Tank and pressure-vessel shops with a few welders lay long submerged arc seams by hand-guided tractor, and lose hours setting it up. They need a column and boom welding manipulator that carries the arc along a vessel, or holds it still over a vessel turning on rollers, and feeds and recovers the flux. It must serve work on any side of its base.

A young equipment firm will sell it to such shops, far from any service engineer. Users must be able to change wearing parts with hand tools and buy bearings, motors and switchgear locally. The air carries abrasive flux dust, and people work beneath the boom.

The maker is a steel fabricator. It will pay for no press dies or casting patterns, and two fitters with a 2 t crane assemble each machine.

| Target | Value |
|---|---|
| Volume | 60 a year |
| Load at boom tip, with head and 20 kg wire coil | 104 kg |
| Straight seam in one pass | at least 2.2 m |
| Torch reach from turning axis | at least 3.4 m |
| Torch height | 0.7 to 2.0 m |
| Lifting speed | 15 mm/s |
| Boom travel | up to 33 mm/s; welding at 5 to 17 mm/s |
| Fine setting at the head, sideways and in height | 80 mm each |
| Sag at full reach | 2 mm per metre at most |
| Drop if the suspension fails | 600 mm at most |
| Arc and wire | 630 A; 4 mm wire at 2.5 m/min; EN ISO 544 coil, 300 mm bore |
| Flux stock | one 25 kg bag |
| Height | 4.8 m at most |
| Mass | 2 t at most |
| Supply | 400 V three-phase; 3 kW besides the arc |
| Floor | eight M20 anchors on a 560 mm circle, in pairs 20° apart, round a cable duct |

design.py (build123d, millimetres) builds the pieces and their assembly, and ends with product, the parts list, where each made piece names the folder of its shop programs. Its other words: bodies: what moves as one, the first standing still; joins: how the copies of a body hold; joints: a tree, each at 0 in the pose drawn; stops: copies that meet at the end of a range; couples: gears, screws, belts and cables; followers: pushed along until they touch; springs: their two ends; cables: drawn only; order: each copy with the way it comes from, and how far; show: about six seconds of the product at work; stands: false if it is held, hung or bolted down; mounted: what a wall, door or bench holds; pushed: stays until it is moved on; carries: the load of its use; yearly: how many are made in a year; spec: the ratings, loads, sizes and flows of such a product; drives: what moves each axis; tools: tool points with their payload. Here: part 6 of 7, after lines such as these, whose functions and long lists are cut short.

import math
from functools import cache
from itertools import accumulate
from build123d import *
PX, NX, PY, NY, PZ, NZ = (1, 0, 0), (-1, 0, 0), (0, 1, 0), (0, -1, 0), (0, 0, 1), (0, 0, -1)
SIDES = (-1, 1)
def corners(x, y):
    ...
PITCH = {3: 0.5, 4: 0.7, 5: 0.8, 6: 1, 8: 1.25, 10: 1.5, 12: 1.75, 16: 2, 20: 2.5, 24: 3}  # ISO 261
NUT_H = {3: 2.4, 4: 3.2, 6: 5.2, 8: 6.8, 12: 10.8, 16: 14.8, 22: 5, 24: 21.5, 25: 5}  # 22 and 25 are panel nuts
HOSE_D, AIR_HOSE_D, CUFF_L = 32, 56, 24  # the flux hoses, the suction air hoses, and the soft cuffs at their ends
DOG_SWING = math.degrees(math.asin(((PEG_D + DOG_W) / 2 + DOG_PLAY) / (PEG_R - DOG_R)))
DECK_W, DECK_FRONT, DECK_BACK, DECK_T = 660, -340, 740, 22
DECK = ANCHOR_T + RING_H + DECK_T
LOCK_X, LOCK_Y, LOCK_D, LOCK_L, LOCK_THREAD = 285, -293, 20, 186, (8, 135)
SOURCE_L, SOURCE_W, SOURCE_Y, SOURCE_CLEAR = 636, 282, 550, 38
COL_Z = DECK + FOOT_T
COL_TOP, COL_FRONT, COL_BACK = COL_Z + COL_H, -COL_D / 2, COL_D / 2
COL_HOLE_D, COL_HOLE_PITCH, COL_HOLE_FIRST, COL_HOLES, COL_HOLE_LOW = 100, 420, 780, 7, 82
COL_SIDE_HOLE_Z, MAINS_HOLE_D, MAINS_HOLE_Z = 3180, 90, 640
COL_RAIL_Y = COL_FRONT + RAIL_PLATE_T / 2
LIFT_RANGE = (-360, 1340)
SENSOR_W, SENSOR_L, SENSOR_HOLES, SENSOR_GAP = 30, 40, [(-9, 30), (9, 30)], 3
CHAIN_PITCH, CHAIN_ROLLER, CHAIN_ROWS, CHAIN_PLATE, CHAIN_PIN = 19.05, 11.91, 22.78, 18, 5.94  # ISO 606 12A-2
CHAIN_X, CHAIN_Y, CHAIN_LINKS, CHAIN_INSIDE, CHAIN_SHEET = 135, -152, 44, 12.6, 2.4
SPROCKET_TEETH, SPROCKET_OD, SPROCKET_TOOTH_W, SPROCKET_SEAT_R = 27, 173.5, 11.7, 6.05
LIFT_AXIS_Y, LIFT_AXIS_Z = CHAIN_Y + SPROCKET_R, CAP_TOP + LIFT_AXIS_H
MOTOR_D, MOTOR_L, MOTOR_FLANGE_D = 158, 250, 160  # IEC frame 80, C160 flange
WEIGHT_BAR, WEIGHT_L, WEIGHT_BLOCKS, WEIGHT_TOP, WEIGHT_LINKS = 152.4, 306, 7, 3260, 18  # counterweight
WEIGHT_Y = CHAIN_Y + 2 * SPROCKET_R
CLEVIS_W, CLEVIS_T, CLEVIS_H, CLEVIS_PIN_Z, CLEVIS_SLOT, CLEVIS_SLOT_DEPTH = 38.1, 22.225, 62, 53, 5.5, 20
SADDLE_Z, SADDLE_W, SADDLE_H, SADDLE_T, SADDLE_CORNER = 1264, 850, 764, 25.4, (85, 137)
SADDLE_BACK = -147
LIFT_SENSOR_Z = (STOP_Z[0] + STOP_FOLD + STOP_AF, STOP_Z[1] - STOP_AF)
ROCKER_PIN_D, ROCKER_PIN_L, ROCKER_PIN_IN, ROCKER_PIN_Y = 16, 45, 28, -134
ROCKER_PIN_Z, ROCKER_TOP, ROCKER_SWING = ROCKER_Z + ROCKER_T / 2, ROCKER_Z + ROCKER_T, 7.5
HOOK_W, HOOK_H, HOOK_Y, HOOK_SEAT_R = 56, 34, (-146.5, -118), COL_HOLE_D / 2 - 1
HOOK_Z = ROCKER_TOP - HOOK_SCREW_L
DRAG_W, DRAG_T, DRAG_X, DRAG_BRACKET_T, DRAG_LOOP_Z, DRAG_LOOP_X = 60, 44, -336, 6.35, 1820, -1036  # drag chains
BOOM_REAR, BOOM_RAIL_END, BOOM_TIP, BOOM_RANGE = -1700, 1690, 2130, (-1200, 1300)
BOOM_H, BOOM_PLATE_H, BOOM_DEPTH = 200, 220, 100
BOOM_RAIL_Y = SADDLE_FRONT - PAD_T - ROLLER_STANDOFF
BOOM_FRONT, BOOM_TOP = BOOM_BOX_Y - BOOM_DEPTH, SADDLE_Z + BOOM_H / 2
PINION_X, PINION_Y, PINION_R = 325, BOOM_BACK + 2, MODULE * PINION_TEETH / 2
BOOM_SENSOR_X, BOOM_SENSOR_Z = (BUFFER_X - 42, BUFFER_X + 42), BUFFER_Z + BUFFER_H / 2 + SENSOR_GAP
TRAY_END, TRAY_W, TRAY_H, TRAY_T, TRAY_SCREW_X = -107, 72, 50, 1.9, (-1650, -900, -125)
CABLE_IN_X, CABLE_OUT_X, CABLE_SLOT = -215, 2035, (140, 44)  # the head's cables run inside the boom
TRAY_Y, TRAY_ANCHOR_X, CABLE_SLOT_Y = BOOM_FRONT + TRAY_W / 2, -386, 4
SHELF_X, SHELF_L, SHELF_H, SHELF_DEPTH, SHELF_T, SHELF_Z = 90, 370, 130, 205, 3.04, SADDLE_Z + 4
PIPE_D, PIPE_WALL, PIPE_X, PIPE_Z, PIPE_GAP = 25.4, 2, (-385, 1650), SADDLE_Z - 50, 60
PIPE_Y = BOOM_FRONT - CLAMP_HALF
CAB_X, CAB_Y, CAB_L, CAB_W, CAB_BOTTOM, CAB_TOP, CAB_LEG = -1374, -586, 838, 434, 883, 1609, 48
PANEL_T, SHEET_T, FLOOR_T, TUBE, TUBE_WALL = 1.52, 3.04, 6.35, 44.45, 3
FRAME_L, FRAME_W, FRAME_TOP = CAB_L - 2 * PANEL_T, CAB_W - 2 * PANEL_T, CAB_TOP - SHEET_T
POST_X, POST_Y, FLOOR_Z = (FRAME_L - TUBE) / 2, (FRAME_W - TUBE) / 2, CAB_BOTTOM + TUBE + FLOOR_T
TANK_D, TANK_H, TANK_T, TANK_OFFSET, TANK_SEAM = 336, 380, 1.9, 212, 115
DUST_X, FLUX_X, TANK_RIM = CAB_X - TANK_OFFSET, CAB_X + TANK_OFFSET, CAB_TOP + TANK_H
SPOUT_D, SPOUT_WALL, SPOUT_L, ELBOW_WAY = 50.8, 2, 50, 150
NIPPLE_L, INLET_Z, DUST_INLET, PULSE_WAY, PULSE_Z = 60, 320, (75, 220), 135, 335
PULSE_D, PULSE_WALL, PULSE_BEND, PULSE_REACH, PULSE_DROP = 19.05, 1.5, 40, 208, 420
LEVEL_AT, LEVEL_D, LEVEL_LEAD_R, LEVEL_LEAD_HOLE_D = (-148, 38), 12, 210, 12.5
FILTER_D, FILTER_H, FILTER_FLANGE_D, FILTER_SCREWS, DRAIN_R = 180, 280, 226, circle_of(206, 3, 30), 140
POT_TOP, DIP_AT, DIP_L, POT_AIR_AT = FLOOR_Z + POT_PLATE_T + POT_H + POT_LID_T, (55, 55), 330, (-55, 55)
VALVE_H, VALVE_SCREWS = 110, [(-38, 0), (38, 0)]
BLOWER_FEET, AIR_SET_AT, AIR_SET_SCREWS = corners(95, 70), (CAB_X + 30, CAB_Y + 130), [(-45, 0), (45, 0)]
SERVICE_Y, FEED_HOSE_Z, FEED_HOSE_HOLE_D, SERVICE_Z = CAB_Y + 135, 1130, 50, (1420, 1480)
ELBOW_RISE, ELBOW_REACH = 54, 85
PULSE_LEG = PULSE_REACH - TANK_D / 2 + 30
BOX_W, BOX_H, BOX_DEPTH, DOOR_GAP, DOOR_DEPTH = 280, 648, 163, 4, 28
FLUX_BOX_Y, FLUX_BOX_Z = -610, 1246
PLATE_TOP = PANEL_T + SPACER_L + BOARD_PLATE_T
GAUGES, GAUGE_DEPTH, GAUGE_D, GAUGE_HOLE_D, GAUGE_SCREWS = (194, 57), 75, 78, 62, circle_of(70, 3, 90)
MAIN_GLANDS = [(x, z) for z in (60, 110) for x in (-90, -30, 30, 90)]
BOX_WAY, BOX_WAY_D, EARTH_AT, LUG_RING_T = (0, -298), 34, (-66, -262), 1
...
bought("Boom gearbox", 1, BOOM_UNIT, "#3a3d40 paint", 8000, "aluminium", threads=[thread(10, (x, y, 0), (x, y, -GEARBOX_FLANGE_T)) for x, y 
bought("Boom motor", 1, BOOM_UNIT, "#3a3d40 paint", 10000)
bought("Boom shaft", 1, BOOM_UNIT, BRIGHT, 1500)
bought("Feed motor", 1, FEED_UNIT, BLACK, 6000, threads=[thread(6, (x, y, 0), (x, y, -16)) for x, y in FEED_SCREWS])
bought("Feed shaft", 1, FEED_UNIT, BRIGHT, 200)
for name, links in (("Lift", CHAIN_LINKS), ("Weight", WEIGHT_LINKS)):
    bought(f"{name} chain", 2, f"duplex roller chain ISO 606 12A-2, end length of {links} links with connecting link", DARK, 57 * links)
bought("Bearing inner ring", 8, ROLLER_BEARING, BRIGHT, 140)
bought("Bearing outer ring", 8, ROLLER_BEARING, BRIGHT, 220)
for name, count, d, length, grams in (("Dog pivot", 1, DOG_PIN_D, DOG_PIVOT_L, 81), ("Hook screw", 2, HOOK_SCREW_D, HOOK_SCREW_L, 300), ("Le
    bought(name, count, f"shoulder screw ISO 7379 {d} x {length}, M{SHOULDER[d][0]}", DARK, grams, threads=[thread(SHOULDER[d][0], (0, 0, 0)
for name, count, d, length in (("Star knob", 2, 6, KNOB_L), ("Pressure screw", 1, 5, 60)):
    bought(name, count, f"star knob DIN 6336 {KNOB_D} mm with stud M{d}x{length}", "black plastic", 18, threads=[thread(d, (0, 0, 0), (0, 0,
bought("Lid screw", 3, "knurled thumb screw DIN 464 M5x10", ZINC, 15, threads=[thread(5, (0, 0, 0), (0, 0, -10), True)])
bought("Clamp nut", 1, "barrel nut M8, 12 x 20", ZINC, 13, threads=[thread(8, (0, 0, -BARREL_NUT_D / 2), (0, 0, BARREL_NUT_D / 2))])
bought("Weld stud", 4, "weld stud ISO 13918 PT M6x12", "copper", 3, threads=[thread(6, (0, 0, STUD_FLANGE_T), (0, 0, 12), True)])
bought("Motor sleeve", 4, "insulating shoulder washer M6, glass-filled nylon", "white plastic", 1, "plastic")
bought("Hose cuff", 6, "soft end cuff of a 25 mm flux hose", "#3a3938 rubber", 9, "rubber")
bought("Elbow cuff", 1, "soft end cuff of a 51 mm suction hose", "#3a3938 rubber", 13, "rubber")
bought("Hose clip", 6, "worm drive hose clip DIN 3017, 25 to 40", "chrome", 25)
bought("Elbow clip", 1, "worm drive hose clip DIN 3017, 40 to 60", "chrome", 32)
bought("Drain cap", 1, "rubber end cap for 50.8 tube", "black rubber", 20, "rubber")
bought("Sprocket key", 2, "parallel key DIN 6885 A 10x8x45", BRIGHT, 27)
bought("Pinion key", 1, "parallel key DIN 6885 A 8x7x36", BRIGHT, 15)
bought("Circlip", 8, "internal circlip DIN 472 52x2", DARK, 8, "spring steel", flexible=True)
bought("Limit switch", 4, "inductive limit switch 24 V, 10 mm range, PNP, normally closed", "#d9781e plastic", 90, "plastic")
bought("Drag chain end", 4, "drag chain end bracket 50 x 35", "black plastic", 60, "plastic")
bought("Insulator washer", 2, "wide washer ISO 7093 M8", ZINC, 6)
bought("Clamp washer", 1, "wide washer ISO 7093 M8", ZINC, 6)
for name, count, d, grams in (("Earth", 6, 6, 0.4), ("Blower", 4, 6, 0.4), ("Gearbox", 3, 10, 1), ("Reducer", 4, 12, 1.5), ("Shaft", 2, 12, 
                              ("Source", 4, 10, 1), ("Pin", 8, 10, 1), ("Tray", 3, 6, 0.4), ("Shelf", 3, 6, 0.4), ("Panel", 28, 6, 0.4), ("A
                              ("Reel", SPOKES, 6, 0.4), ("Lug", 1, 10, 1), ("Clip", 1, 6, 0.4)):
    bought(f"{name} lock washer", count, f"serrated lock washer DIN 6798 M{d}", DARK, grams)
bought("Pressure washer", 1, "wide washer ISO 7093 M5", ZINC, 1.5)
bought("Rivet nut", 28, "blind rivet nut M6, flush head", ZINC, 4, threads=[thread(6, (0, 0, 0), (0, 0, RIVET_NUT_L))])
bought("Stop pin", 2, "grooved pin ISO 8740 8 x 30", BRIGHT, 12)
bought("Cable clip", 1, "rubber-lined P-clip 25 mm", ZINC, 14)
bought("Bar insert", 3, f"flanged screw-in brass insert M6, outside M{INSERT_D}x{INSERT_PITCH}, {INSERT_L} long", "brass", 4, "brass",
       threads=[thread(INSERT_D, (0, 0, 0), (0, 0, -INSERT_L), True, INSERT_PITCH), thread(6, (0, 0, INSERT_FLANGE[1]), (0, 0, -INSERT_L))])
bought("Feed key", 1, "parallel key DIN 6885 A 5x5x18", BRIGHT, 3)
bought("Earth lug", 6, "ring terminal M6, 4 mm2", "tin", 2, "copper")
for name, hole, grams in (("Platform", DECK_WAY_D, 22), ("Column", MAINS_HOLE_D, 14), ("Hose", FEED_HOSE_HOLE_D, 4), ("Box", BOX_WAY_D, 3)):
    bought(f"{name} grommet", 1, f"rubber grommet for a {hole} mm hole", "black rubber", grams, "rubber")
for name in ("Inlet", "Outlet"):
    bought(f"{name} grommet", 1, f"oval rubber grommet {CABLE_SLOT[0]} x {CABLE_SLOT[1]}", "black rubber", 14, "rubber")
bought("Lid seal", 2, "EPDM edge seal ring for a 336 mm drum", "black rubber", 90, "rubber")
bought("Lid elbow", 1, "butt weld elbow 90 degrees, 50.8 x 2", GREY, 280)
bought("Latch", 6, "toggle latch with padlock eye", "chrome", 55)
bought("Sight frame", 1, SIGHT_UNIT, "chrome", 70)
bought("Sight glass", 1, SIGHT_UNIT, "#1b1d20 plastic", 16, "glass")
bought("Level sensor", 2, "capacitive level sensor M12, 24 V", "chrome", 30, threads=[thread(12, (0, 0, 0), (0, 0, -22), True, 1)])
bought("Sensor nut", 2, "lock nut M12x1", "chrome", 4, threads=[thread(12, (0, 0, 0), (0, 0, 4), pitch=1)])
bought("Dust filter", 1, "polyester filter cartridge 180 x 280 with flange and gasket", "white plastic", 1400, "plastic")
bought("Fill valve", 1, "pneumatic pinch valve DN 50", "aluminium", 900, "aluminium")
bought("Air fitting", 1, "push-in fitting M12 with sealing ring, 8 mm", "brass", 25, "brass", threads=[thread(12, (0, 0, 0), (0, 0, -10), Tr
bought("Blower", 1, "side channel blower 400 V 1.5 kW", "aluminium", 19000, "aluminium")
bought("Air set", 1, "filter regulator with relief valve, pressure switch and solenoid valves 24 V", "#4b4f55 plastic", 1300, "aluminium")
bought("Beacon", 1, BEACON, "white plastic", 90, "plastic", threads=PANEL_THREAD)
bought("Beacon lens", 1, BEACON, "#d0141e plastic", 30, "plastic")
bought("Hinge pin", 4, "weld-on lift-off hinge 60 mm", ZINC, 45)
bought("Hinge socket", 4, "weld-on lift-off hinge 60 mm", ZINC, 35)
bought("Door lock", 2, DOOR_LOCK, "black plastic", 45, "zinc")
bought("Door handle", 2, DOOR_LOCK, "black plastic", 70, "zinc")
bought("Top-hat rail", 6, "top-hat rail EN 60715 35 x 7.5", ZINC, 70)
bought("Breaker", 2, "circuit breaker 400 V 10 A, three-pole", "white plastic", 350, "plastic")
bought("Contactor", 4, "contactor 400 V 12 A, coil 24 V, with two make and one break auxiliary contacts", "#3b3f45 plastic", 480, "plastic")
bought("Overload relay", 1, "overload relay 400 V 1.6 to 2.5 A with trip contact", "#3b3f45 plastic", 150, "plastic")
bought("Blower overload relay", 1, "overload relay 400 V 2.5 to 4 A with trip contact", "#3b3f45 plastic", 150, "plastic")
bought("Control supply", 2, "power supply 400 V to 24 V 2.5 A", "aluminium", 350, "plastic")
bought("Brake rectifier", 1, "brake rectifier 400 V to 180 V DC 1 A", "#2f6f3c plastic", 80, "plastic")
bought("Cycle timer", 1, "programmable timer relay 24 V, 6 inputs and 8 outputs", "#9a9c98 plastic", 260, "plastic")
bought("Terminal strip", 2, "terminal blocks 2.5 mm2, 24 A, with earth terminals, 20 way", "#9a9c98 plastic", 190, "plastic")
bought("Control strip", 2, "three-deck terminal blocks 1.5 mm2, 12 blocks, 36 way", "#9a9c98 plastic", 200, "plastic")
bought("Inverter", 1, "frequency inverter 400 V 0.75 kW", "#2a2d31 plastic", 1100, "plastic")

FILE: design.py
bought("Standoff", 4, "hexagon standoff M3 x 10, male-female", "brass", 2, "brass", threads=[thread(3, (0, 0, 0), (0, 0, -5), True), thread(3, (0, 0, PCB_STANDOFF), (0, 0, 3))])
bought("Red lamp", 1, "illuminated stop button 22 mm, 24 V 0.5 W, red", "#d0141e plastic", 20, "plastic", threads=PANEL_THREAD)
bought("Amber lamp", 2, "indicator lamp 22 mm, 24 V 0.5 W, amber", "#f0c070 plastic", 20, "plastic", threads=PANEL_THREAD)
bought("Green lamp", 1, "illuminated start button 22 mm, 24 V 0.5 W, green", "#10b0a0 plastic", 20, "plastic", threads=PANEL_THREAD)
bought("Emergency stop", 1, "emergency stop button 22 mm, two break contacts", "#d0141e plastic", 60, "plastic", threads=PANEL_THREAD)
bought("Isolator", 1, "rotary isolator switch 400 V 20 A, 22 mm", "black plastic", 120, "plastic", threads=PANEL_THREAD)
bought("Panel nut", 7, "panel nut M22x1.5", "black plastic", 2, "plastic", threads=[thread(22, (0, 0, 0), (0, 0, NUT_H[22]), pitch=1.5)])
bought("Cable gland", 10, "cable gland M25x1.5", "black plastic", 18, "plastic", threads=[thread(25, (0, 0, 0), (0, 0, -9), True, 1.5)])
bought("Gland nut", 10, "gland lock nut M25x1.5", "black plastic", 2, "plastic", threads=[thread(25, (0, 0, 0), (0, 0, NUT_H[25]), pitch=1.5)])
bought("Roof gland", 1, "cable gland M12x1.5", "#b9bec3 plastic", 4, "plastic", threads=[thread(12, (0, 0, 0), (0, 0, -8), True, 1.5)])
bought("Roof gland nut", 1, "gland lock nut M12x1.5", "#b9bec3 plastic", 1, "plastic", threads=[thread(12, (0, 0, 0), (0, 0, 4), pitch=1.5)])
bought("Gauge", 2, GAUGE, "chrome", 160)
bought("Gauge dial", 2, GAUGE, "white paint", 6)
bought("Gauge hand", 2, GAUGE, "black paint", 0.3, "aluminium")
bought("Pendant", 1, "control pendant 24 V with buttons, selector switches, speed dial and emergency stop", "#e8b90f plastic", 600, "plastic")
bought("Slide bush", 4, "flanged bronze bush 12x14x16", "bronze", 8, "bronze")
bought("Guide shaft", 4, "hardened ground shaft 20 h6 x 256", "chrome", 630)
bought("Lead screw", 2, "lead screw M16x2 with machined ends", BRIGHT, 380, threads=[thread(SLIDE_SCREW_D, (0, 0, -SLIDE_INNER), (0, 0, SLIDE_INNER), True)])
bought("Crank handle", 2, "machine handle DIN 39, M6", "chrome", 30, threads=[thread(6, (0, 0, 0), (0, 0, -10), True)])
bought("Clamp lever", 1, "adjustable clamp lever M8", "chrome", 110, threads=[thread(8, (0, 0, 0), (0, 0, -CLAMP_LEVER_L), True)])
bought("Wire roller", 4, "grooved track roller bearing 8x30x14", BRIGHT, 50)
bought("Cable lug", 1, "insulated cable lug 185 mm2, M10", "#c8281e plastic", 170, "copper")
bought("Flux valve", 1, "ball valve M24, 16 mm bore, with hose tail", "chrome", 180, "brass", threads=[thread(HOPPER_SPOUT_D, (0, 0, 0), (0, 0, -VALVE_IN))])
bought("Wire coil", 1, "coil of coppered welding wire 4 mm, 20 kg", "copper", 20000, prop=True)


EARTH_PARTS, LOCKED_PARTS = ("lock washer", "lug", "nut"), ("lock washer", "screw")


def each(*names):
    """Copies by name: "Gusset" is all of them, "Gusset-2" one, "Gusset-1:2" a run."""
    found = []
    for name in names:
        piece, _, span = name.rpartition("-") if name[-1].isdigit() else (name, "", f"1:{COUNT.get(name, 1)}")
        first, _, last = span.partition(":")
        found += [name] if name[0] == "@" else [f"{piece}-{k}" for k in range(int(first), int(last or first) + 1)]
    return found


def point(place, x=0, y=0, z=0):
    return list((place * Pos(x, y, z)).position)


def way_of(place, x=0, y=0, z=1):
    return [round(v, 6) for v in Vector(point(place, x, y, z)) - place.position]


def box_parts(k):
    """What the control box k holds, but for its rails, contactors, relays and the like."""
    return [f"Hinge pin-{2 * k - 1}:{2 * k}", f"Keeper-{k}", f"Box rim-{k}", f"Spacer-{4 * k - 3}:{4 * k}", f"Mounting plate-{k}", f"Box screw-{4 * k - 3}:{4 * k}", f"Breaker-{k}", f"Control supply-{k}", f"Terminal strip-{k}",
            f"Control strip-{k}", f"Earth stud-{k}", f"Weld stud-{k}", *[f"Earth {part}-{n}" for part in EARTH_PARTS for n in (k, k + 2)]]


def door_parts(k, door):
    return each(door, f"Door gasket-{k}", f"Hinge socket-{2 * k - 1}:{2 * k}", f"Door lock-{k}", *[f"Door lock {part}-{2 * k - 1}:{2 * k}" for part in ("screw", "nut")],
                f"Weld stud-{k + 2}", *[f"Earth {part}-{k + 4}" for part in EARTH_PARTS])


def slide_parts(k):
    return [f"Slide base-{k}", f"Slide screw-{4 * k - 3}:{4 * k}", f"End block-{2 * k - 1}:{2 * k}", f"End block screw-{4 * k - 3}:{4 * k}", f"Slide bush-{2 * k - 1}:{2 * k}", f"Guide shaft-{2 * k - 1}:{2 * k}"]


BODIES = {
    "base": each("Anchor flange", "Slewing ring outer", "Ring washer", "Ring bolt", "Dog pivot", "Dog pin"),
    "stop dog": each("Stop dog"),
    "column": each("Slewing ring inner", "Platform", "Slew peg", "Platform grommet", "Drag chain block-2", "Pendant hook",
                   "Platform screw", "Side kerb", "Rear kerb", "Front kerb", "Power source", "Power source cover", "Source lock washer", "Source bolt", "Column foot", "Foot bolt",
                   "Column front", "Column left side", "Column right side", "Column back", "Column rail", "Gusset", "Column ear", "Lift stop", "Stop block", "Stop tube-1:2", "Weight floor", "Drag chain bracket", "Limit switch-1:2",
                   "Switch screw-1:4", "Drag chain end-1", "Drag end screw-1:2", "Drive plate", "Drive plate bolt", "Drive plate nut", "Lift reducer", "Lift motor", "Reducer lock washer", "Reducer bolt",
                   "Main box", *box_parts(1), "Top-hat rail-1:3", "Rail lock washer-1:6", "Rail screw-1:6", "Contactor-1:3", "Overload relay", "Brake rectifier", "Inverter", "Inverter screw", "Standoff",
                   "Relay board", "Board screw", "Amber lamp-2", "Emergency stop", "Isolator", "Panel nut-4:6", "Cable gland-1:8", "Gland nut-1:8", "Pendant", "Pendant magnet", "Column grommet"),
    "left lock": each("Lock screw-1", "Lock bar-1"),
    "right lock": each("Lock screw-2", "Lock bar-2"),
    "sprockets": each("Lift shaft", "Sprocket key", "Sprocket", "Shaft washer", "Shaft lock washer", "Shaft bolt"),
    "counterweight": each("Weight block", "Stop tube-3:14", "Weight guide", "Tie rod", "Tie washer", "Tie nut", "Chain anchor-1:2", "Weight chain"),
    "saddle": each("Saddle plate", "Roller pad", "Drag chain block-1", "Roller pin", "Pin nut", "Bearing inner ring", "Pin washer", "Pin lock washer", "Pin bolt", "Striker", "Striker stay", "Drag chain arm", "Striker bolt",
                   "Rocker lug", "Spring screw-1", "Spring nut-1", "Catch spring", "Buffer-1", "Buffer screw-1:2", "Boom gearbox", "Boom motor", "Gearbox lock washer", "Gearbox bolt", "Limit switch-3:4", "Switch screw-5:8",
                   "Gearbox plate", "Gearbox screw", "Gearbox dowel", "Drag chain end-2:3", "Drag end screw-3:6"),
    **{f"roller {k}": each(f"Guide roller-{k}", f"Bearing outer ring-{k}", f"Circlip-{k}") for k in range(1, 9)},
    "rocker": each("Rocker beam", "Rocker toe", "Catch hook", "Crush tube", "Hook screw", "Rocker bolt", "Rocker web", "Rocker pin", "Rocker set screw", "Anchor lock washer", "Anchor bolt",
                   "Chain anchor-3:4", "Lift chain", "Spring screw-2", "Spring nut-2"),
    "pinion": each("Boom shaft", "Pinion key", "Pinion", "Pinion set screw"),
    "boom": each("Boom rail plate", "Boom rail", "Boom bottom", "Boom top", "Diaphragm", "Conduit", "Boom front", "Tip plate", "Hanger boss", "Rack", "Rack screw", "Buffer-2:3", "Buffer screw-3:6",
                 "Chain tray", "Tray lock washer", "Tray screw", "Drag chain end-4", "Drag end screw-7:8", "Shelf", "Shelf lock washer", "Shelf screw", "Boom pipe", "Pipe seat", "Pipe clamp", "Clamp screw",
                 "Frame post", "Long frame rail", "Cross frame rail", "Hanger", "Hanger bolt", "Cabinet floor", "Cabinet roof", "Front panel", "Back panel", "Box panel", "Hose panel",
                 "Rivet nut", "Panel lock washer", "Panel screw", "Dust tank", "Flux tank", "Lid seal", "Dust lid", "Flux lid", "Lid elbow", "Latch", "Latch rivet", "Sight frame", "Sight glass", "Sight screw", "Sight nut", "Level sensor-1", "Sensor nut-1",
                 "Hose cuff-1:5", "Hose clip-1:5", "Elbow cuff", "Elbow clip", "Screen ledge", "Screen rim", "Screen bail", "Drain cap",
                 "Flux cone", "Spout", "Hose nipple-1", "Pulse pipe", "Slag screen", "Dust filter", "Filter nut", "Filter screw", "Chamber base", "Chamber shell", "Chamber lid", "Dip tube", "Fill valve",
                 "Valve seal", "Valve screw", "Air fitting", "Chamber screw", "Blower", "Blower lock washer", "Blower screw", "Air set", "Air set lock washer", "Air set screw", "Beacon", "Beacon lens",
                 "Flux box", *box_parts(2), "Box nut", "Top-hat rail-4:6", "Rail lock washer-7:12", "Rail screw-7:12", "Contactor-4", "Blower overload relay", "Cycle timer", "Red lamp", "Amber lamp-1", "Green lamp", "Panel nut-1:3",
                 "Panel nut-7", "Cable gland-9:10", "Gland nut-9:10", "Gauge", "Gauge dial", "Gauge hand", "Gauge screw", "Gauge nut", *slide_parts(1),
                 "Reel foot", "Reel foot screw", "Reel post", "Reel rib", "Reel spindle", "Brake washer", "Brake spring", "Brake nut",
                 "Inlet grommet", "Outlet grommet", "Hose grommet", "Box grommet", "Roof gland", "Roof gland nut"),
    "main door": door_parts(1, "Main door"), "main handle": each("Door handle-1"),
    "flux door": door_parts(2, "Flux door"), "flux handle": each("Door handle-2"),
    "cross screw": each("Lead screw-1", "Handwheel-1", "Handwheel pin-1", "Crank handle-1"),
    "cross carriage": each("Carriage-1", *slide_parts(2)),
    "height screw": each("Lead screw-2", "Handwheel-2", "Handwheel pin-2", "Crank handle-2"),
    "arm": each("Carriage-2", "Arm flange", "Arm screw", "Arm plate", "Arm rib", "Insulator clamp", "Insulator washer", "Insulator screw", "Stop pin", "Clamp lever", "Clamp washer", "Clamp nut"),
    # The wire rollers turn, and the pressure lever gives on its pivot as its spring presses the wire on the feed roll
    "head": each("Pivot block", "Pivot spindle", "Pivot collar", "Collar pin", "Feed plate", "Feed plate screw", "Feed motor", "Feed motor screw", "Spacer-9:10", "Wire roller",
                 "Straightener slide", "Setting screw", "Pressure washer", "Cable clip", "Clip lock washer", "Clip screw", "Lug lock washer", "Bar insert",
                 "Straightener screw", "Pressure lever", "Lever pivot", "Roller washer", "Roller screw", "Feed spring", "Pressure screw", "Torch holder", "Holder screw", "Cable lug",
                 "Lug screw", "Contact tube", "Torch set screw", "Contact tip", "Nozzle bar", "Bar washer", "Bar screw", "Suction tube", "Suction mouth", "Flux pipe", "Flux funnel", "Nozzle set screw",
                 "Motor pad", "Motor sleeve", "Jack plate", "Jack plate screw", "Star knob", "Hopper bar", "Hopper", "Hopper flange", "Hopper filter", "Hopper lid", "Lid screw",
                 "Hopper spout", "Hose nipple-2", "Hose cuff-6", "Hose clip-6", "Level sensor-2", "Sensor nut-2", "Flux valve"),
    "feed roll": each("Feed shaft", "Feed key", "Feed hub", "Feed roll", "Feed roll screw", "Feed clip"),
    "reel": each("Reel hub", "Reel spider", "Reel hoop", "Reel pin", "Reel lock washer", "Reel screw", "Hub screw", "Wire coil"),
}


def joins(kind, one, *others):
    return [[a, b, kind] for a in each(one) for b in each(*others)]


def pairs(kind, one, other):
    """Joins the copies of two pieces in turn."""
    a, b = each(one), each(other)
    return [[copy, b[k * len(b) // len(a)], kind] for k, copy in enumerate(a)]


def frame_tube(place):
    """The post or rail behind a panel screw."""
    x, y, z = place.position - (CAB_X, CAB_Y, SADDLE_Z)
    if abs(x) < POST_X - TUBE:
        return f"Long frame rail-{1 + 2 * (z > 0) + (y > 0)}"
    return f"Cross frame rail-{1 + 2 * (z > 0) + (x > 0)}" if abs(y) < TUBE else f"Frame post-{1 + 2 * (x > 0) + (y > 0)}"


COLUMN_WALLS = ("Column front", "Column left side", "Column right side", "Column back")
JOINS = [  # all welds are arc welds: MAG on plate and bar, TIG on sheet and thin tube
    *pairs("weld", "Lock bar", "Lock screw"), *joins("weld", "Platform", "Side kerb", "Rear kerb", "Front kerb", "Slew peg"), *joins("press", "Anchor flange", "Dog pin"),
    *joins("weld", "Column foot", *COLUMN_WALLS, "Gusset"), *joins("weld", "Column front", "Column left side", "Column right side", "Column rail"),
    *joins("weld", "Column back", "Column left side", "Column right side", "Gusset-3:4"),
    *joins("weld", "Column left side", "Gusset-1", "Column ear-1", "Lift stop", "Drag chain bracket"), *joins("weld", "Column right side", "Gusset-2", "Column ear-2"),
    *joins("weld", "Weight floor", "Column left side", "Column right side", "Column back"), *joins("weld", "Weight block-1", "Stop tube-3:14"),
    *joins("weld", "Column front", "Stop block"), *pairs("weld", "Stop tube-1:2", "Stop block"),
    *joins("weld", "Saddle plate", "Roller pad", "Rocker lug", "Drag chain block-1"), *joins("weld", "Rocker beam", "Rocker toe", "Rocker web"),
    *joins("weld", "Striker-1", "Striker stay-1"), *joins("weld", "Striker-3", "Striker stay-2"),
    *joins("weld", "Drag chain bracket", "Drag chain block-2"), *joins("press", "Saddle plate", "Gearbox dowel"),
    *pairs("linked", "Weight chain", "Chain anchor-1:2"), *pairs("linked", "Lift chain", "Chain anchor-3:4"),  # the pin of a connecting link, with its spring clip
    *pairs("press", "Bearing outer ring", "Guide roller"), *pairs("press", "Bearing inner ring", "Roller pin"), *pairs("snap", "Circlip", "Guide roller"),
    *joins("weld", "Boom rail plate", "Boom rail", "Boom top", "Boom bottom", "Diaphragm", "Tip plate"), *joins("weld", "Boom front", "Boom top", "Boom bottom", "Tip plate", "Hanger boss", "Pipe seat"),
    *joins("weld", "Conduit", "Diaphragm-4:5"), *joins("clamp", "Boom pipe", "Pipe clamp"),
    *[[f"Frame post-{post}", f"Long frame rail-{rail + level}", "weld"] for post, rail in ((1, 1), (3, 1), (2, 2), (4, 2)) for level in (0, 2)],
    *[[f"Frame post-{post}", f"Cross frame rail-{rail + level}", "weld"] for post, rail in ((1, 1), (2, 1), (3, 2), (4, 2)) for level in (0, 2)],
    *[[nut, frame_tube(place), "crimp"] for nut, place in zip(each("Rivet nut"), PANEL_SCREW_PLACES)],
    *joins("press", "Cabinet roof", "Filter nut"),
    *joins("weld", "Hanger", "Long frame rail-2", "Long frame rail-4"), *joins("weld", "Cabinet floor", "Long frame rail-1:2", "Cross frame rail-1:2"),
    *joins("weld", "Cabinet roof", "Long frame rail-3:4", "Dust tank", "Flux tank", "Flux cone", "Spout-2", "Spout-4", "Pulse pipe"), *joins("weld", "Cabinet floor", "Spout-5"),
    *joins("weld", "Dust tank", "Spout-3", "Pulse pipe"), *joins("weld", "Flux tank", "Hose nipple-1", "Screen ledge"), *joins("weld", "Flux cone", "Spout-1"), *joins("weld", "Flux lid", "Lid elbow"),
    *pairs("press", "Hose cuff-1:2", "Boom pipe"), *pairs("press", "Hose cuff-3:4", "Boom pipe"), *pairs("press", "Hose cuff-5:6", "Hose nipple"), *joins("press", "Elbow cuff", "Lid elbow"),
    *pairs("clamp", "Hose clip", "Hose cuff"), *joins("clamp", "Elbow clip", "Elbow cuff"),
    *joins("rests", "Slag screen", "Screen ledge"), *joins("weld", "Screen rim", "Slag screen", "Screen bail"), *joins("press", "Drain cap", "Spout-5"),
    *joins("press", "Lid seal-1", "Dust tank"), *joins("press", "Lid seal-2", "Flux tank"),
    *joins("weld", "Chamber shell", "Chamber base", "Chamber lid"), *joins("weld", "Chamber lid", "Dip tube"),
    *joins("weld", "Main box", "Box rim-1", "Keeper-1", "Hinge pin-1:2", "Weld stud-1", "Pendant hook"), *joins("weld", "Flux box", "Box rim-2", "Keeper-2", "Hinge pin-3:4", "Weld stud-2"),
    *joins("weld", "Main door", "Hinge socket-1:2", "Weld stud-3"), *joins("weld", "Flux door", "Hinge socket-3:4", "Weld stud-4"),
    *joins("glue", "Main door", "Door gasket-1"), *joins("glue", "Flux door", "Door gasket-2"),
    *[[f"{name}-{k + 1}", f"Top-hat rail-{rail + 1}", "snap"] for name, spots in (("Breaker", BREAKERS), ("Contactor", CONTACTORS), ("Overload relay", OVERLOADS), ("Control supply", SUPPLIES),
      ("Blower overload relay", BLOWER_OVERLOADS), ("Brake rectifier", RECTIFIERS), ("Cycle timer", TIMERS), ("Terminal strip", TERMINALS), ("Control strip", CONTROL_TERMINALS))
      for k, (rail, _) in enumerate(spots)],
    *pairs("glue", "Gauge dial", "Gauge"), *pairs("press", "Gauge hand", "Gauge dial"),  # parts of the bought gauge, whose hand turns on its movement
    *joins("glue", "Pendant", "Pendant magnet"), *joins("magnet", "Pendant magnet", "Main box"),
    *pairs("press", "Slide bush", "End block"), *joins("press", "Guide shaft-1:2", "End block-1:2"), *joins("press", "Guide shaft-3:4", "End block-3:4"), *pairs("press", "Handwheel pin", "Handwheel"),
    *joins("weld", "Arm plate", "Arm flange", "Arm rib"), *joins("weld", "Arm flange", "Arm rib"), *joins("weld", "Hopper", "Hopper spout", "Hopper flange", "Hose nipple-2"),
    *joins("press", "Insulator clamp", "Stop pin"), *joins("weld", "Pivot block", "Pivot spindle"), *joins("press", "Pivot collar", "Collar pin"),
    *joins("snap", "Feed clip", "Feed shaft"),
    *joins("glue", "Nozzle bar", "Bar insert-1:2"), *joins("glue", "Hopper bar", "Bar insert-3"),  # screwed in with epoxy
    *joins("weld", "Suction tube", "Suction mouth"), *joins("weld", "Flux pipe", "Flux funnel"), *joins("weld", "Reel post", "Reel foot", "Reel rib", "Reel spindle"), *joins("weld", "Reel foot", "Reel rib"),
    *pairs("weld", "Reel hoop", "Reel spider"), *joins("weld", "Reel spider-1", "Reel pin"),
]


def joint(name, kind, on, moves, where, axis, span=None, **more):
    return {"name": name, "type": kind, "on": on, "moves": moves, "at": list(where), "axis": list(axis), **({"range": list(span)} if span else {}), **more}


UNLOCKED = {"left lock": 720, "right lock": 720}
LOCK_TURNS = math.ceil((DECK - LOCK_THREAD[0]) / PITCH[LOCK_D])
HOOK_LANDS = math.ceil(COL_Z + COL_HOLE_FIRST + 2 * COL_HOLE_PITCH - COL_HOLE_D / 2 - HOOK_Z + HOOK_H)
HALF_STROKE = SLIDE_STROKE / 2
SCREW_RATIO = -PITCH[SLIDE_SCREW_D] / 360
SCREW_RANGE = (HALF_STROKE / SCREW_RATIO, -HALF_STROKE / SCREW_RATIO)
JOINTS = [
    # Turned by hand and set by the two lock screws. The stop dog ends it half a turn to either side
    joint("slew", "hinge", "base", "column", (0, 0, DECK - DECK_T), PZ, (-180, 180), after=UNLOCKED),
    joint("stop dog", "hinge", "base", "stop dog", point(DOG), PZ, (-DOG_SWING, DOG_SWING)),
    *[joint(name, "screw", "column", name, (i * LOCK_X, LOCK_Y, DECK), PZ, (0, LOCK_TURNS * 360), pitch=PITCH[LOCK_D], comes_out=True) for i, name in zip(SIDES, UNLOCKED)],
    joint("lift", "slide", "column", "saddle", (0, COL_RAIL_Y, SADDLE_Z), PZ, LIFT_RANGE),
    joint("sprockets", "hinge", "column", "sprockets", (0, LIFT_AXIS_Y, LIFT_AXIS_Z), PX),
    joint("counterweight", "slide", "column", "counterweight", (0, WEIGHT_Y, WEIGHT_TOP), NZ, LIFT_RANGE),
    # Either chain holds the saddle alone. If both go slack, the spring swings the hook into the next hole of the column; it lands on the hole's edge and crushes its tubes
    joint("fall arrest", "hinge", "saddle", "rocker", (0, ROCKER_PIN_Y, ROCKER_PIN_Z), PX, (0, ROCKER_SWING), after={"lift": HOOK_LANDS}, holds_by="load"),
    *[joint(f"roller {k + 1}", "hinge", "saddle", f"roller {k + 1}", point(place), PY) for k, place in enumerate(ROLLER_PLACES)],
    joint("boom", "slide", "saddle", "boom", (0, BOOM_RAIL_Y, SADDLE_Z), PX, BOOM_RANGE),
    joint("pinion", "hinge", "saddle", "pinion", point(PINION), PY),
    joint("cross screw", "hinge", "boom", "cross screw", point(SLIDE_AXES[0]), PY, SCREW_RANGE),
    joint("cross slide", "slide", "boom", "cross carriage", point(SLIDE_AXES[0]), PY, (-HALF_STROKE, HALF_STROKE)),
    joint("height screw", "hinge", "cross carriage", "height screw", point(SLIDE_AXES[1]), PZ, SCREW_RANGE),
    joint("height slide", "slide", "cross carriage", "arm", point(SLIDE_AXES[1]), PZ, (-HALF_STROKE, HALF_STROKE)),
    joint("head pivot", "hinge", "arm", "head", point(PIVOT), PZ, (0, 90), holds_by=["Insulator clamp-1", "Pivot spindle-1"]),
    joint("wire feed", "hinge", "head", "feed roll", (FEED_ROLL_X, WIRE_Y, FEED_ROLL_Z), PY),
    joint("reel", "hinge", "boom", "reel", point(REEL), PY),  # the wire pulls it round against its friction brake
    *[joint(f"{name} door", "hinge", on, f"{name} door", point(box, HINGE_X, 0, HINGE_Z), NZ, (0, 110), after={f"{name} handle": 90}) for name, on, box in (("main", "column", MAIN_BOX), ("flux", "boom", FLUX_BOX))],
    *[joint(f"{name} handle", "hinge", f"{name} door", f"{name} handle", point(place), way_of(place), (0, 90), holds_by=[f"Door lock-{k + 1}", f"Door handle-{k + 1}"])
      for k, (name, place) in enumerate(zip(("main", "flux"), DOOR_LOCKS))],
]
COUPLES = [
    {"follows": "sprockets", "drive": "lift", "ratio": -360 / (SPROCKET_TEETH * CHAIN_PITCH), "cable": True},
    {"follows": "counterweight", "drive": "lift", "ratio": 1, "cable": True},
    {"follows": "pinion", "drive": "boom", "ratio": -math.degrees(1 / PINION_R), "between": ["Pinion-1", "Rack-1"]},
    *[{"follows": f"roller {k}", "drive": drive, "friction": True, "between": [f"Guide roller-{k}", rail]} for k, (drive, rail) in enumerate(
        [*[("lift", f"Column rail-{n}") for n in (1, 1, 2, 2)], *[("boom", f"Boom rail-{n}") for n in (1, 2, 1, 2)]], 1)],
    {"follows": "cross slide", "drive": "cross screw", "ratio": SCREW_RATIO, "between": ["Carriage-1", "Lead screw-1"]},
    {"follows": "height slide", "drive": "height screw", "ratio": SCREW_RATIO, "between": ["Carriage-2", "Lead screw-2"]},
]
STOPS = [{"joint": name, "at": value, "between": each(*between)} for name, value, *between in [
    ("stop dog", -DOG_SWING, "Stop dog-1", "Dog pin-1"), ("stop dog", DOG_SWING, "Stop dog-1", "Dog pin-2"),  # the peg pushes the dog there, which ends the slew
    ("lift", LIFT_RANGE[0], "Saddle plate-1", "Stop tube-1"), ("lift", LIFT_RANGE[1], "Striker-3", "Lift stop-2"),
    ("boom", BOOM_RANGE[0], "Buffer-3", "Buffer-1"), ("boom", BOOM_RANGE[1], "Buffer-2", "Buffer-1"), ("fall arrest", ROCKER_SWING, "Rocker toe-1", "Saddle plate-1"),
    ("cross screw", SCREW_RANGE[1], "Carriage-1", "Slide bush-1"), ("cross screw", SCREW_RANGE[0], "Carriage-1", "Slide bush-2"),
    ("height screw", SCREW_RANGE[1], "Carriage-2", "Slide bush-3"), ("height screw", SCREW_RANGE[0], "Carriage-2", "Slide bush-4"),
    ("head pivot", 0, "Collar pin-1", "Stop pin-1"), ("head pivot", 90, "Collar pin-1", "Stop pin-2"),
]]


# ---------------------------------------------------------------- chains, hoses and cables
def run(body, bend, *corners):
    """A cable's points and directions along straight legs; each corner is rounded over `bend`."""
    stops, last = [], len(corners) - 2
    for k, (a, b) in enumerate(zip(corners, corners[1:])):
        a, b = Vector(a), Vector(b)
        way, length = (b - a).normalized(), (b - a).length
        cut = min(bend, length / 2 if 0 < k < last else length)
        start, end = a + way * cut * (k > 0), b - way * cut * (k < last)
        stops += [[body, list(spot), list(way)] for spot in ([start, end] if (end - start).length > 1 else [start])]
    return stops


def cable(d, *runs, finish="black rubber"):
    return {"d": d, "finish": finish, "through": [stop for stops in runs for stop in stops]}


def lift_chain(x, wrap):
    """One row of a chain, from the links on the saddle over the sprocket to those on the counterweight."""
    (saddle, weight), r = [CLEVIS_PIN_Z + links * CHAIN_PITCH for links in (CHAIN_LINKS, WEIGHT_LINKS)], SPROCKET_OD / 2 + 3
    return cable(CHAIN_PLATE - 1, [["saddle", [x, CHAIN_Y, ROCKER_TOP + saddle], PZ], ["column", [x, LIFT_AXIS_Y - r, LIFT_AXIS_Z], PZ], [wrap, [x, LIFT_AXIS_Y, LIFT_AXIS_Z + r], PY],
                                   ["column", [x, LIFT_AXIS_Y + r, LIFT_AXIS_Z], NZ], ["counterweight", [x, WEIGHT_Y, WEIGHT_TOP + weight], NZ]], finish=DARK)


def drag_way(to, u=0, v=0):
    """The way through the drag chains as far as the "saddle" or the "boom", u and v off their middle."""
    (x, y0, z0), (_, y1, z1), (x2, y, z2), (x3, _, z3) = [point(place, 0, -12, DRAG_T / 2 + 2) for place in DRAG_END_PLACES]
    top, rear = DRAG_LOOP_Z + (y0 - y1) / 2, DRAG_LOOP_X - (z2 - z3) / 2
    stops = [*run("column", 0, (x, y0, z0), (x, y0, z0 + 60)), *run("saddle", (y0 - y1) / 2, (x, y0, DRAG_LOOP_Z), (x, y0, top), (x, y1, top), (x, y1, z1))]
    if to == "boom":
        stops += run("saddle", 80, (x, y1, z1 - 10), (x, y1, z1 - 90), (x - 160, y1, z1 - 90), (x - 160, y + 160, z2 + 8), (x2 + 122, y + 160, z2 + 8), (x2 + 122, y, z2), (x2, y, z2))
        stops += [*run("saddle", (z2 - z3) / 2, (x2 - 60, y, z2), (rear, y, z2), (rear, y, z3), (DRAG_LOOP_X, y, z3)), *run("boom", 0, (x3 - 60, y, z3), (x3, y, z3))]
    return [[body, list(Vector(spot) + (u, v, u)), way] for body, spot, way in stops]


def up_column(u, v, z):
    """From the height z, beside the column, up into the upright drag chain."""
    x, y, end = point(DRAG_END_PLACES[0], 0, -40, DRAG_T / 2 + 2)
    return [(x + u, y + v, z), (x + u, y + v, end)]


def from_floor(x, y):
    """From the floor duct up the slew axis and out of the column's back; the upright length takes up the slew's half turn."""
    return [["base", [x, y, 0], PZ], *run("column", 95, (x, y, MAINS_HOLE_Z - 150), (x, y, MAINS_HOLE_Z - y), (x, COL_BACK + 15, MAINS_HOLE_Z - y))]


def from_source(y, z, u, v):
    """From a terminal of the power source to the upright drag chain."""
    x, front = SOURCE_L / 2, SOURCE_Y - SOURCE_W / 2 - 50 + v
    return run("column", 80, (x + 16, SOURCE_Y + y, DECK + z), (x + 105, SOURCE_Y + y, DECK + z), (x + 105, front, 690 + u), *up_column(u, v, 690 + u))


def next_lane(y, side):
    """The lane above or below a device."""
    return side * min(side * lane for lane in LANES if side * (lane - y) > 0)


def terminal(spots, k, device, pole, side):
    """A terminal of the k-th such device on a rail, as x, y, z and the lane that its wire runs in."""
    (rail, x), (width, height, _, poles) = spots[k], device
    y = DIN_RAILS[rail % len(DIN_RAILS)]
    return x + width * ((pole + 0.5) / poles - 0.5), y + side * height / 2, PLATE_TOP + 30, next_lane(y, side)

def ways(**cores):
    """The middle terminal of each cable, whose cores land side by side."""
    return {name: end - (count + 1) / 2 for (name, count), end in zip(cores.items(), accumulate(cores.values()))}


POWER_WAYS = (ways(mains=4, lift=4, brake=2, boom=4, flux=4, earth=2), ways(mains=4, blower=4, earth=4))
CONTROL_WAYS = ([*PCB_CHANNELS, "stop out", "stop back", "start", "24 V", "0 V", "dial", "weld switch", "weld start"],
                ["feed valve", "fill valve", "pulse valve", "beacon", "pressure", "tank level", "hopper level", "24 V", "0 V"])
COIL, HOLD, WELD, INTERLOCK, TRIP = 3, 4, 5, 6, 3  # a contactor's coil and auxiliary contacts, and an overload relay's contact


def strip(k, name, side=1):
    if name in POWER_WAYS[k]:
        return terminal(TERMINALS, k, TERMINAL, POWER_WAYS[k][name], side)
    return terminal(CONTROL_TERMINALS, k, CONTROL_TERMINAL, CONTROL_WAYS[k].index(name), side)


def to_gland(gland, name):
    """From the main box's terminals out through one of its glands."""
    (x, y, z, _), (gx, gz) = strip(0, name, -1), MAIN_GLANDS[gland]
    return [point(MAIN_BOX, *spot) for spot in ((x, y, z), (x, y - 18, z), (gx, 28 - BOX_H / 2, gz), (gx, -BOX_H / 2 - 90 - gz, gz))]


def to_flux_box(name, u, v):
    """From the cabinet's floor to the flux box's terminals."""
    (x, y, z, _), wx, wy = strip(1, name, -1), BOX_WAY[0] + u, BOX_WAY[1] + v
    return [point(FLUX_BOX, *spot) for spot in ((wx, wy, -70), (wx, wy, z), (x, y - 28, z), (x, y, z))]


def wire(box, d, a, b, colour="black"):
    """Inside a control box, along the lanes between the rails and down its side; a terminal that lies in its lane is entered straight."""
    start, end = [[(x, y, z), *([(x, lane, z)] if abs(lane - y) > d else [])] for x, y, z, lane in (a, b)]
    spots = [*start, *([] if a[3] == b[3] else [(-DUCT_X, a[3], a[2]), (-DUCT_X, b[3], b[2])]), *reversed(end)]
    return cable(d, run(("column", "boom")[box], 3 * d, *[point(BOXES[box], *spot) for spot in spots]), finish=f"{colour} plastic")


def on_wall(y, z, lane):
    return BOX_W / 2 - 42, y, z, lane


def on_board(x, side):
    return PCB_AT[0] + x, PCB_AT[1] + side * PCB_HEADER_Y, PLATE_TOP + PCB_STANDOFF + 10, next_lane(PCB_AT[1], side)


def on_inverter(x, side):
    return INVERTER_AT[0] + x, INVERTER_AT[1] + side * 59, PLATE_TOP + 60, next_lane(INVERTER_AT[1], side)


def breaker(k, side):
    return terminal(BREAKERS, k, BREAKER, 1, side)


def contactor(k, side, pole=1):
    """The main, up, down and blower contactors are 0 to 3."""
    return terminal(CONTACTORS, k, CONTACTOR, pole, side)


def supply(k, side, pole=1):
    return terminal(SUPPLIES, k, SUPPLY, pole, side)


def minus(k):
    return supply(k, -1, 0)


def plus(k):
    return supply(k, -1, 3)


def overload(k, side, pole=1):
    return terminal((OVERLOADS, BLOWER_OVERLOADS)[k], 0, OVERLOAD, pole, side)


def timer(side, pole):
    """Supply and inputs above, outputs below."""
    return terminal(TIMERS, 0, TIMER, pole, side)


def to_lug(k):
    return [point(EARTH_PLACES[k], x, 0, 3) for x in (34, 19)]


def earth_straps(k, body, door):
    """From a box's earth terminals to its mounting plate, its shell and its door."""
    box, (x, y, z, _) = BOXES[k], strip(k, "earth", -1)
    start = [point(box, x, y, z), point(box, x, y - 12, z)]
    return [cable(3, *runs, finish="#7aa81e plastic") for runs in ([run(body, 9, *start, *to_lug(k))], [run(body, 9, *start, *to_lug(k + 2))],
            [run(body, 9, *start, point(box, -40, y - 30, 90)), run(door, 9, point(box, -20, DOOR_EARTH_AT[1], 150), *to_lug(k + 4))])]


HOSE, AIR = "#3a3938 rubber", "#2456b0 plastic"
HOPPER_MOUTH, DUST_MOUTH = NIPPLE_PLACES[1] * Pos(0, 0, NIPPLE_L), DUST_STUB * Pos(0, 0, SPOUT_L)
UPPER_PIPE, LOWER_PIPE, TRAY_MID = PIPE_Z + PIPE_GAP / 2, PIPE_Z - PIPE_GAP / 2, BOOM_TOP + TRAY_H / 2
DIP = (FLUX_X + DIP_AT[0], CAB_Y + DIP_AT[1])
AIR_X, AIR_Y = AIR_SET_AT
MOTOR_BOX = point(LIFT_MOTOR, MOTOR_D / 2 + 38, 0, 88)
CLIP_Y, LUG_Z = FEED_FRONT - BAR_W - CLIP_T - WELD_CABLE_D / 2, FEED_Z[0] + HOLDER_LUG[1]
FEED_LEAD, OUTLET_Z = point(FEED_MOTOR, -101, -78, -170), BOOM_TOP - BOOM_H - 30
DROP_AT = (*HOPPER_AT, SPOUT_Z + VALVE_IN - VALVE_L + 16)

# Supply rails
#   400 V three-phase, 10 A: floor duct, terminals, isolator, breaker, main contactor. The power source has its own 63 A feeder.
#   24 V, 2.5 A: one control supply in each box. Both emergency stops lie in series ahead of the main contactor's coil, which the pendant's start
#   button closes and its own contact holds. When it drops, both motors and the flux unit lose their supply, the lift brake sets, and another of
#   its contacts opens the power source's start circuit, which ends the arc and the wire feed.
# Drivers and inputs
#   Lift motor, 2 A: up and down contactors, which lock each other out, and overload relay. Its 180 V brake: brake rectifier. One six-core cable up the column.
#   Boom motor, 1.6 A: inverter; cable through the upright drag chain.
#   Four limit switches and the pendant's four direction contacts: relay board, whose relays each block one direction.
#   Wire feed motor, 42 V 5 A, and arc, 630 A: power source; cables through both drag chains and the boom. The return goes straight to the work.
#   Blower, 3.5 A: flux box breaker, contactor and overload relay. Shop air, 6 bar: air set.
#   Air valves, pressure switch, both level sensors, buttons, lamps and beacon: cycle timer, which feeds only while the hopper's sensor is bare.
# Hoses and cables hang in free loops before the head, long enough for its quarter turn and both slides; the hopper is turned back on its spout
CABLES = [
    *[lift_chain(i * CHAIN_X + j * CHAIN_ROWS / 2, "sprockets" if (i, j) == (1, -1) else "column") for i, j in corners(1, 1)],
    cable(DRAG_T, drag_way("boom"), finish="black plastic"),
    # welding wire
    cable(WIRE_D, run("boom", 0, *[(REEL_X + x, REEL_BACK - COIL_W / 2, REEL_Z + COIL_OD / 2) for x in (0, 200)]),
          run("head", 0, (WIRE_X, WIRE_Y, FEED_Z[1] + 170), (WIRE_X, WIRE_Y, TORCH_Z - TIP_L - 20)), finish="copper"),
    # flux: recovery from the suction mouth, feed from the pressure chamber
    cable(HOSE_D, run("boom", 110, (PIPE_X[1], PIPE_Y, UPPER_PIPE), (1850, PIPE_Y, UPPER_PIPE), (1770, -570, 1410), (1990, -560, 1430)),
          run("head", 100, (2260, -430, 1335), (SUCTION_X, BAR_Y, 1265), (SUCTION_X, BAR_Y, SUCTION_Z + SUCTION_L - 28)), finish=HOSE),
    cable(HOSE_D, run("boom", 100, point(NIPPLE_PLACES[0], z=NIPPLE_L), (-800, CAB_Y, CAB_TOP + INLET_Z), (-880, -560, 1600), (-880, -520, UPPER_PIPE),
                  (-600, PIPE_Y, UPPER_PIPE), (PIPE_X[0], PIPE_Y, UPPER_PIPE)), finish=HOSE),
    cable(HOSE_D, run("boom", 100, (*DIP, POT_TOP + 15), (*DIP, POT_TOP + 160), (-1250, SERVICE_Y + 12, POT_TOP + 160), (-1250, SERVICE_Y + 12, FEED_HOSE_Z), (-1050, SERVICE_Y, FEED_HOSE_Z),
                  (-800, SERVICE_Y, FEED_HOSE_Z), (-560, PIPE_Y, LOWER_PIPE), (PIPE_X[0], PIPE_Y, LOWER_PIPE)), finish=HOSE),
    cable(HOSE_D, run("boom", 100, (PIPE_X[1], PIPE_Y, LOWER_PIPE), (1790, PIPE_Y, LOWER_PIPE), (2110, -380, 1100), (2040, -450, 1440), (2150, -460, 1440)),
          run("head", 0, point(HOPPER_MOUTH, z=40), point(HOPPER_MOUTH)), finish=HOSE),
    cable(25, run("head", 0, DROP_AT, (*HOPPER_AT, DROP_TOP - 16)), finish=HOSE),
    cable(AIR_HOSE_D, run("boom", 0, (FLUX_X, CAB_Y, CONE_Z - 30), (FLUX_X, CAB_Y, POT_TOP + VALVE_H - 20)), finish=HOSE),
    # suction air: flux tank, dust tank, blower
    cable(AIR_HOSE_D, run("boom", 170, point(ELBOW, ELBOW_REACH, 0, ELBOW_RISE), point(ELBOW, 390, 0, ELBOW_RISE - 10), point(DUST_MOUTH, z=160), point(DUST_MOUTH, z=-20)), finish=HOSE),
    cable(AIR_HOSE_D, run("boom", 70, (DUST_X, CAB_Y, FRAME_TOP - 6), (DUST_X, CAB_Y, 1500), (DUST_X, CAB_Y + 90, 1310), (DUST_X, CAB_Y + 90, FLOOR_Z + 295)), finish=HOSE),
    cable(AIR_HOSE_D, run("boom", 0, (DRAIN_X, CAB_Y, FRAME_TOP - 30), (DRAIN_X, CAB_Y, DRAIN_TOP - 18)), finish=HOSE),
    # compressed air
    cable(16, run("boom", 50, point(PULSE, 10 - PULSE_LEG, 0, PULSE_DROP), (DUST_X, CAB_Y, CAB_TOP + PULSE_Z), (DUST_X, CAB_Y, CAB_TOP + FILTER_H - 8)), finish=AIR),
    cable(10, from_floor(-10, -18), run("column", 40, (-10, 140, MAINS_HOLE_Z + 18), (-10, 190, MAINS_HOLE_Z + 18), *up_column(-13, -8, MAINS_HOLE_Z + 18)), drag_way("boom", -13, -8),
          run("boom", 40, (-370, TRAY_Y - 8, TRAY_MID - 12), (-320, TRAY_Y - 8, TRAY_MID - 12), (-320, -345, 1460), (-760, SERVICE_Y, SERVICE_Z[1]), (AIR_X + 80, SERVICE_Y, SERVICE_Z[1]),
              (AIR_X + 80, AIR_Y, FLOOR_Z + 135), (AIR_X + 34, AIR_Y, FLOOR_Z + 135)), finish=AIR),
    *[cable(d, run("boom", 3.5 * d, (AIR_X, AIR_Y - 60, FLOOR_Z + z), (AIR_X, AIR_Y - y, FLOOR_Z + z), *way), finish=AIR) for d, y, z, way in (
        (8, 100, 113, [(AIR_X, AIR_Y - 100, POT_TOP + 80), (FLUX_X + POT_AIR_AT[0], CAB_Y + POT_AIR_AT[1], POT_TOP + 80), (FLUX_X + POT_AIR_AT[0], CAB_Y + POT_AIR_AT[1], POT_TOP + 22)]),
        (8, 230, 78, [(AIR_X, CAB_Y - 100, POT_TOP + 50), (FLUX_X, CAB_Y - 100, POT_TOP + 50), (FLUX_X, CAB_Y - 50, POT_TOP + 50)]),
        (16, 260, 43, [(AIR_X - 50, CAB_Y - 130, 1440), point(PULSE, z=-84), point(PULSE)]))],
    *[cable(4, run("boom", 20, (AIR_X - 34, AIR_Y, FLOOR_Z + z), (AIR_X - 75, AIR_Y, FLOOR_Z + z), (AIR_X - 75, CAB_Y + 160, FLOOR_Z + 20), (-1725, CAB_Y + 160, FLOOR_Z + 20),
                   *[point(FLUX_BOX, *spot) for spot in ((u, BOX_WAY[1] - 9, -68), (u, BOX_WAY[1] - 9, 125), (u + 70, y, 125), (u + 70, y, GAUGE_DEPTH), (BOX_W / 2 - 44, y, GAUGE_DEPTH))]), finish=AIR)
      for u, y, z in zip((-4, 4), GAUGES, (135, 120))],
    # mains, welding current and the power source's leads
    cable(13, from_floor(10, -18), run("column", 40, (13, 165, MAINS_HOLE_Z + 18), (30, 225, MAINS_HOLE_Z + 18), *to_gland(5, "mains")[2::-1])),
    *[cable(WELD_CABLE_D, from_floor(x, 12), run("column", 80, (x, 140, MAINS_HOLE_Z - 12), (x, y, MAINS_HOLE_Z - 12), (x, y + 40, DECK + z), (460, y + 40, DECK + z),
                                                 (460, SOURCE_Y + 70, DECK + z), (SOURCE_L / 2 + 16, SOURCE_Y + 70, DECK + z))) for x, y, z in ((-16, 300, 300), (16, 260, 120))],  # feeder and return
    cable(WELD_CABLE_D, from_source(-70, 120, 6, 0), drag_way("boom", 6, 0),
          run("boom", 80, (-355, TRAY_Y, TRAY_MID + 7), (-262, TRAY_Y, TRAY_MID + 7), (-175, IN_BOOM[0] - 6, IN_BOOM[1]), (CABLE_OUT_X - 110, IN_BOOM[0] - 6, IN_BOOM[1]),
              (CABLE_OUT_X + 30, TRAY_Y - 2, OUTLET_Z), (2175, TRAY_Y - 2, 1085), (2175, -490, 1075), (1940, -490, 1060), (1940, -320, 1030), (2200, CLIP_Y, 1035)),
          run("head", 0, (SUCTION_X, CLIP_Y, LUG_Z), (CLIP_X + 8, CLIP_Y, LUG_Z)), [["head", [WIRE_X + HOLDER_LUG[0] - BARREL_END, HOLDER_FRONT - BARREL_D / 2, LUG_Z], PX]]),
    cable(9, from_source(-70, 420, -6, 13), drag_way("boom", -6, 13),
          run("boom", 50, (-345, TRAY_Y + 15, TRAY_MID - 6), (-270, TRAY_Y + 15, TRAY_MID - 6), (-185, IN_BOOM[0] + 16, IN_BOOM[1]), (CABLE_OUT_X - 130, IN_BOOM[0] + 16, IN_BOOM[1]),
              (CABLE_OUT_X + 30, TRAY_Y + 15, OUTLET_Z), (2100, -240, 1050), (2130, -60, 1040), (2240, -60, 1060)), run("head", 0, Vector(FEED_LEAD) - (40, 0, 0), FEED_LEAD)),
    cable(6, from_source(70, 420, 10, -14), drag_way("boom", 10, -14),  # for the welding controller on the shelf
          run("boom", 45, (-310, TRAY_Y - 24, TRAY_MID + 10), (-190, TRAY_Y - 24, TRAY_MID + 10), (-115, -335, 1450), (-108, -375, 1340), (-110, -395, 1150), (-10, -400, 1160), (-40, -560, 1230),
              (-20, -540, SHELF_Z + 45), (120, -440, SHELF_Z + 8)), finish="#27384a rubber"),
    cable(9, run("column", 40, *to_gland(4, "weld start"), (SOURCE_L / 2 + 70, 300, 760), (SOURCE_L / 2 + 70, SOURCE_Y, DECK + 220), (SOURCE_L / 2 + 16, SOURCE_Y, DECK + 220))),
    # motors, limit switches, pendant and flux unit
    cable(12, run("column", 45, *to_gland(0, "lift"), (200, 175, 752), (200, 150, 1700), (130, COL_BACK + 8, 1850), (130, COL_BACK + 8, COL_TOP - 200), (130, 290, COL_TOP - 20),
                  (MOTOR_BOX[0], 310, MOTOR_BOX[2]), MOTOR_BOX)),
    *[cable(4, run("column", 20, *to_gland(1, name), (185, 150, 752), (185, 60, 752 + (z - 752) / 20), (185, 60, z), point(place, 0, SENSOR_L, SENSOR_W / 2)))
      for name, z, place in zip(("DOWN", "UP"), LIFT_SENSOR_Z, SENSOR_PLACES)],
    cable(10, run("column", 40, *to_gland(3, "boom"), *up_column(12, 12, 752)), drag_way("saddle", 12, 12),
          run("saddle", 30, (DRAG_X + 12, -60, 1018), (DRAG_X + 12, -60, 975), (-264, -60, 975), (-264, SADDLE_BACK + 12, 1020), (400, SADDLE_BACK + 12, 1020), (400, 140, 1100),
              point(BOOM_MOTOR, MOTOR_D / 2 + 100, 0, 88), point(BOOM_MOTOR, MOTOR_D / 2 + 38, 0, 88))),
    *[cable(4, run("column", 20, *to_gland(2, name), *up_column(u, -14, 752)), drag_way("saddle", u, -14),
            run("saddle", 14, (DRAG_X + u, -86, 1015), (DRAG_X + u, -86, 990), (-285, -86, 990), (-222, SADDLE_BACK + 8, 1060), (-222, SADDLE_BACK + 8, 1404 + u), (-222, -190, 1404 + u),
                (x, -190, 1404 + u), (x, -190, SADDLE_Z + BOOM_SENSOR_Z + SENSOR_L))) for name, u, x in zip(("OUT", "IN"), (0, 4), BOOM_SENSOR_X)],
    cable(12, run("column", 38, *to_gland(7, "stop out"), point(PENDANT, 0, -414, 26), point(PENDANT, 0, -140, 26))),
    *[cable(3, run("column", 9, *to_gland(gland, name)[:3], point(GLAND_PLACES[gland])), finish="blue plastic") for gland, names in (  # cores that leave their cable inside the gland
        (0, ["brake"]), (1, ["0 V"]), (2, ["0 V"]), (7, [*PCB_CHANNELS, "stop back", "start", "24 V", "dial", "weld switch"])) for name in names],
    cable(11, run("column", 40, *to_gland(6, "flux"), *up_column(-12, 3, 702)), drag_way("boom", -12, 3),
          run("boom", 45, (-355, TRAY_Y + 3, TRAY_MID - 8), (-305, TRAY_Y + 3, TRAY_MID - 8), (-305, -345, 1445), (-760, SERVICE_Y, SERVICE_Z[0]), (-1010, SERVICE_Y, SERVICE_Z[0]),
              (-1100, CAB_Y + 180, 1470), (-1725, CAB_Y + 150, 1470), (-1725, FLUX_BOX_Y + 70, 1050), *to_flux_box("mains", -8, 2))),
    cable(9, run("boom", 30, (DUST_X - 45, CAB_Y - 45, FLOOR_Z + 252), (-1725, CAB_Y - 45, FLOOR_Z + 252), *to_flux_box("blower", 7, 4))),
    cable(5, run("boom", 20, (AIR_X - 30, AIR_Y - 40, FLOOR_Z + 43), (DRAIN_X + 40, AIR_Y - 40, FLOOR_Z + 43), (DRAIN_X + 40, CAB_Y - 170, FLOOR_Z + 20), (-1725, CAB_Y - 170, FLOOR_Z + 20),
                 *to_flux_box("feed valve", 0, 10))),
    *[cable(2, run("boom", 6, *to_flux_box(name, 0, 10)[1:]), finish="blue plastic") for name in ("fill valve", "pulse valve", "pressure", "24 V", "0 V")],
    cable(4, run("boom", 15, point(LEVEL, z=22), point(LEVEL, z=LEVEL_LEAD_R - TANK_D / 2), point(LEVEL, 0, -140, LEVEL_LEAD_R - TANK_D / 2), (-1725, CAB_Y - 114, 1500), *to_flux_box("tank level", 10, -4))),
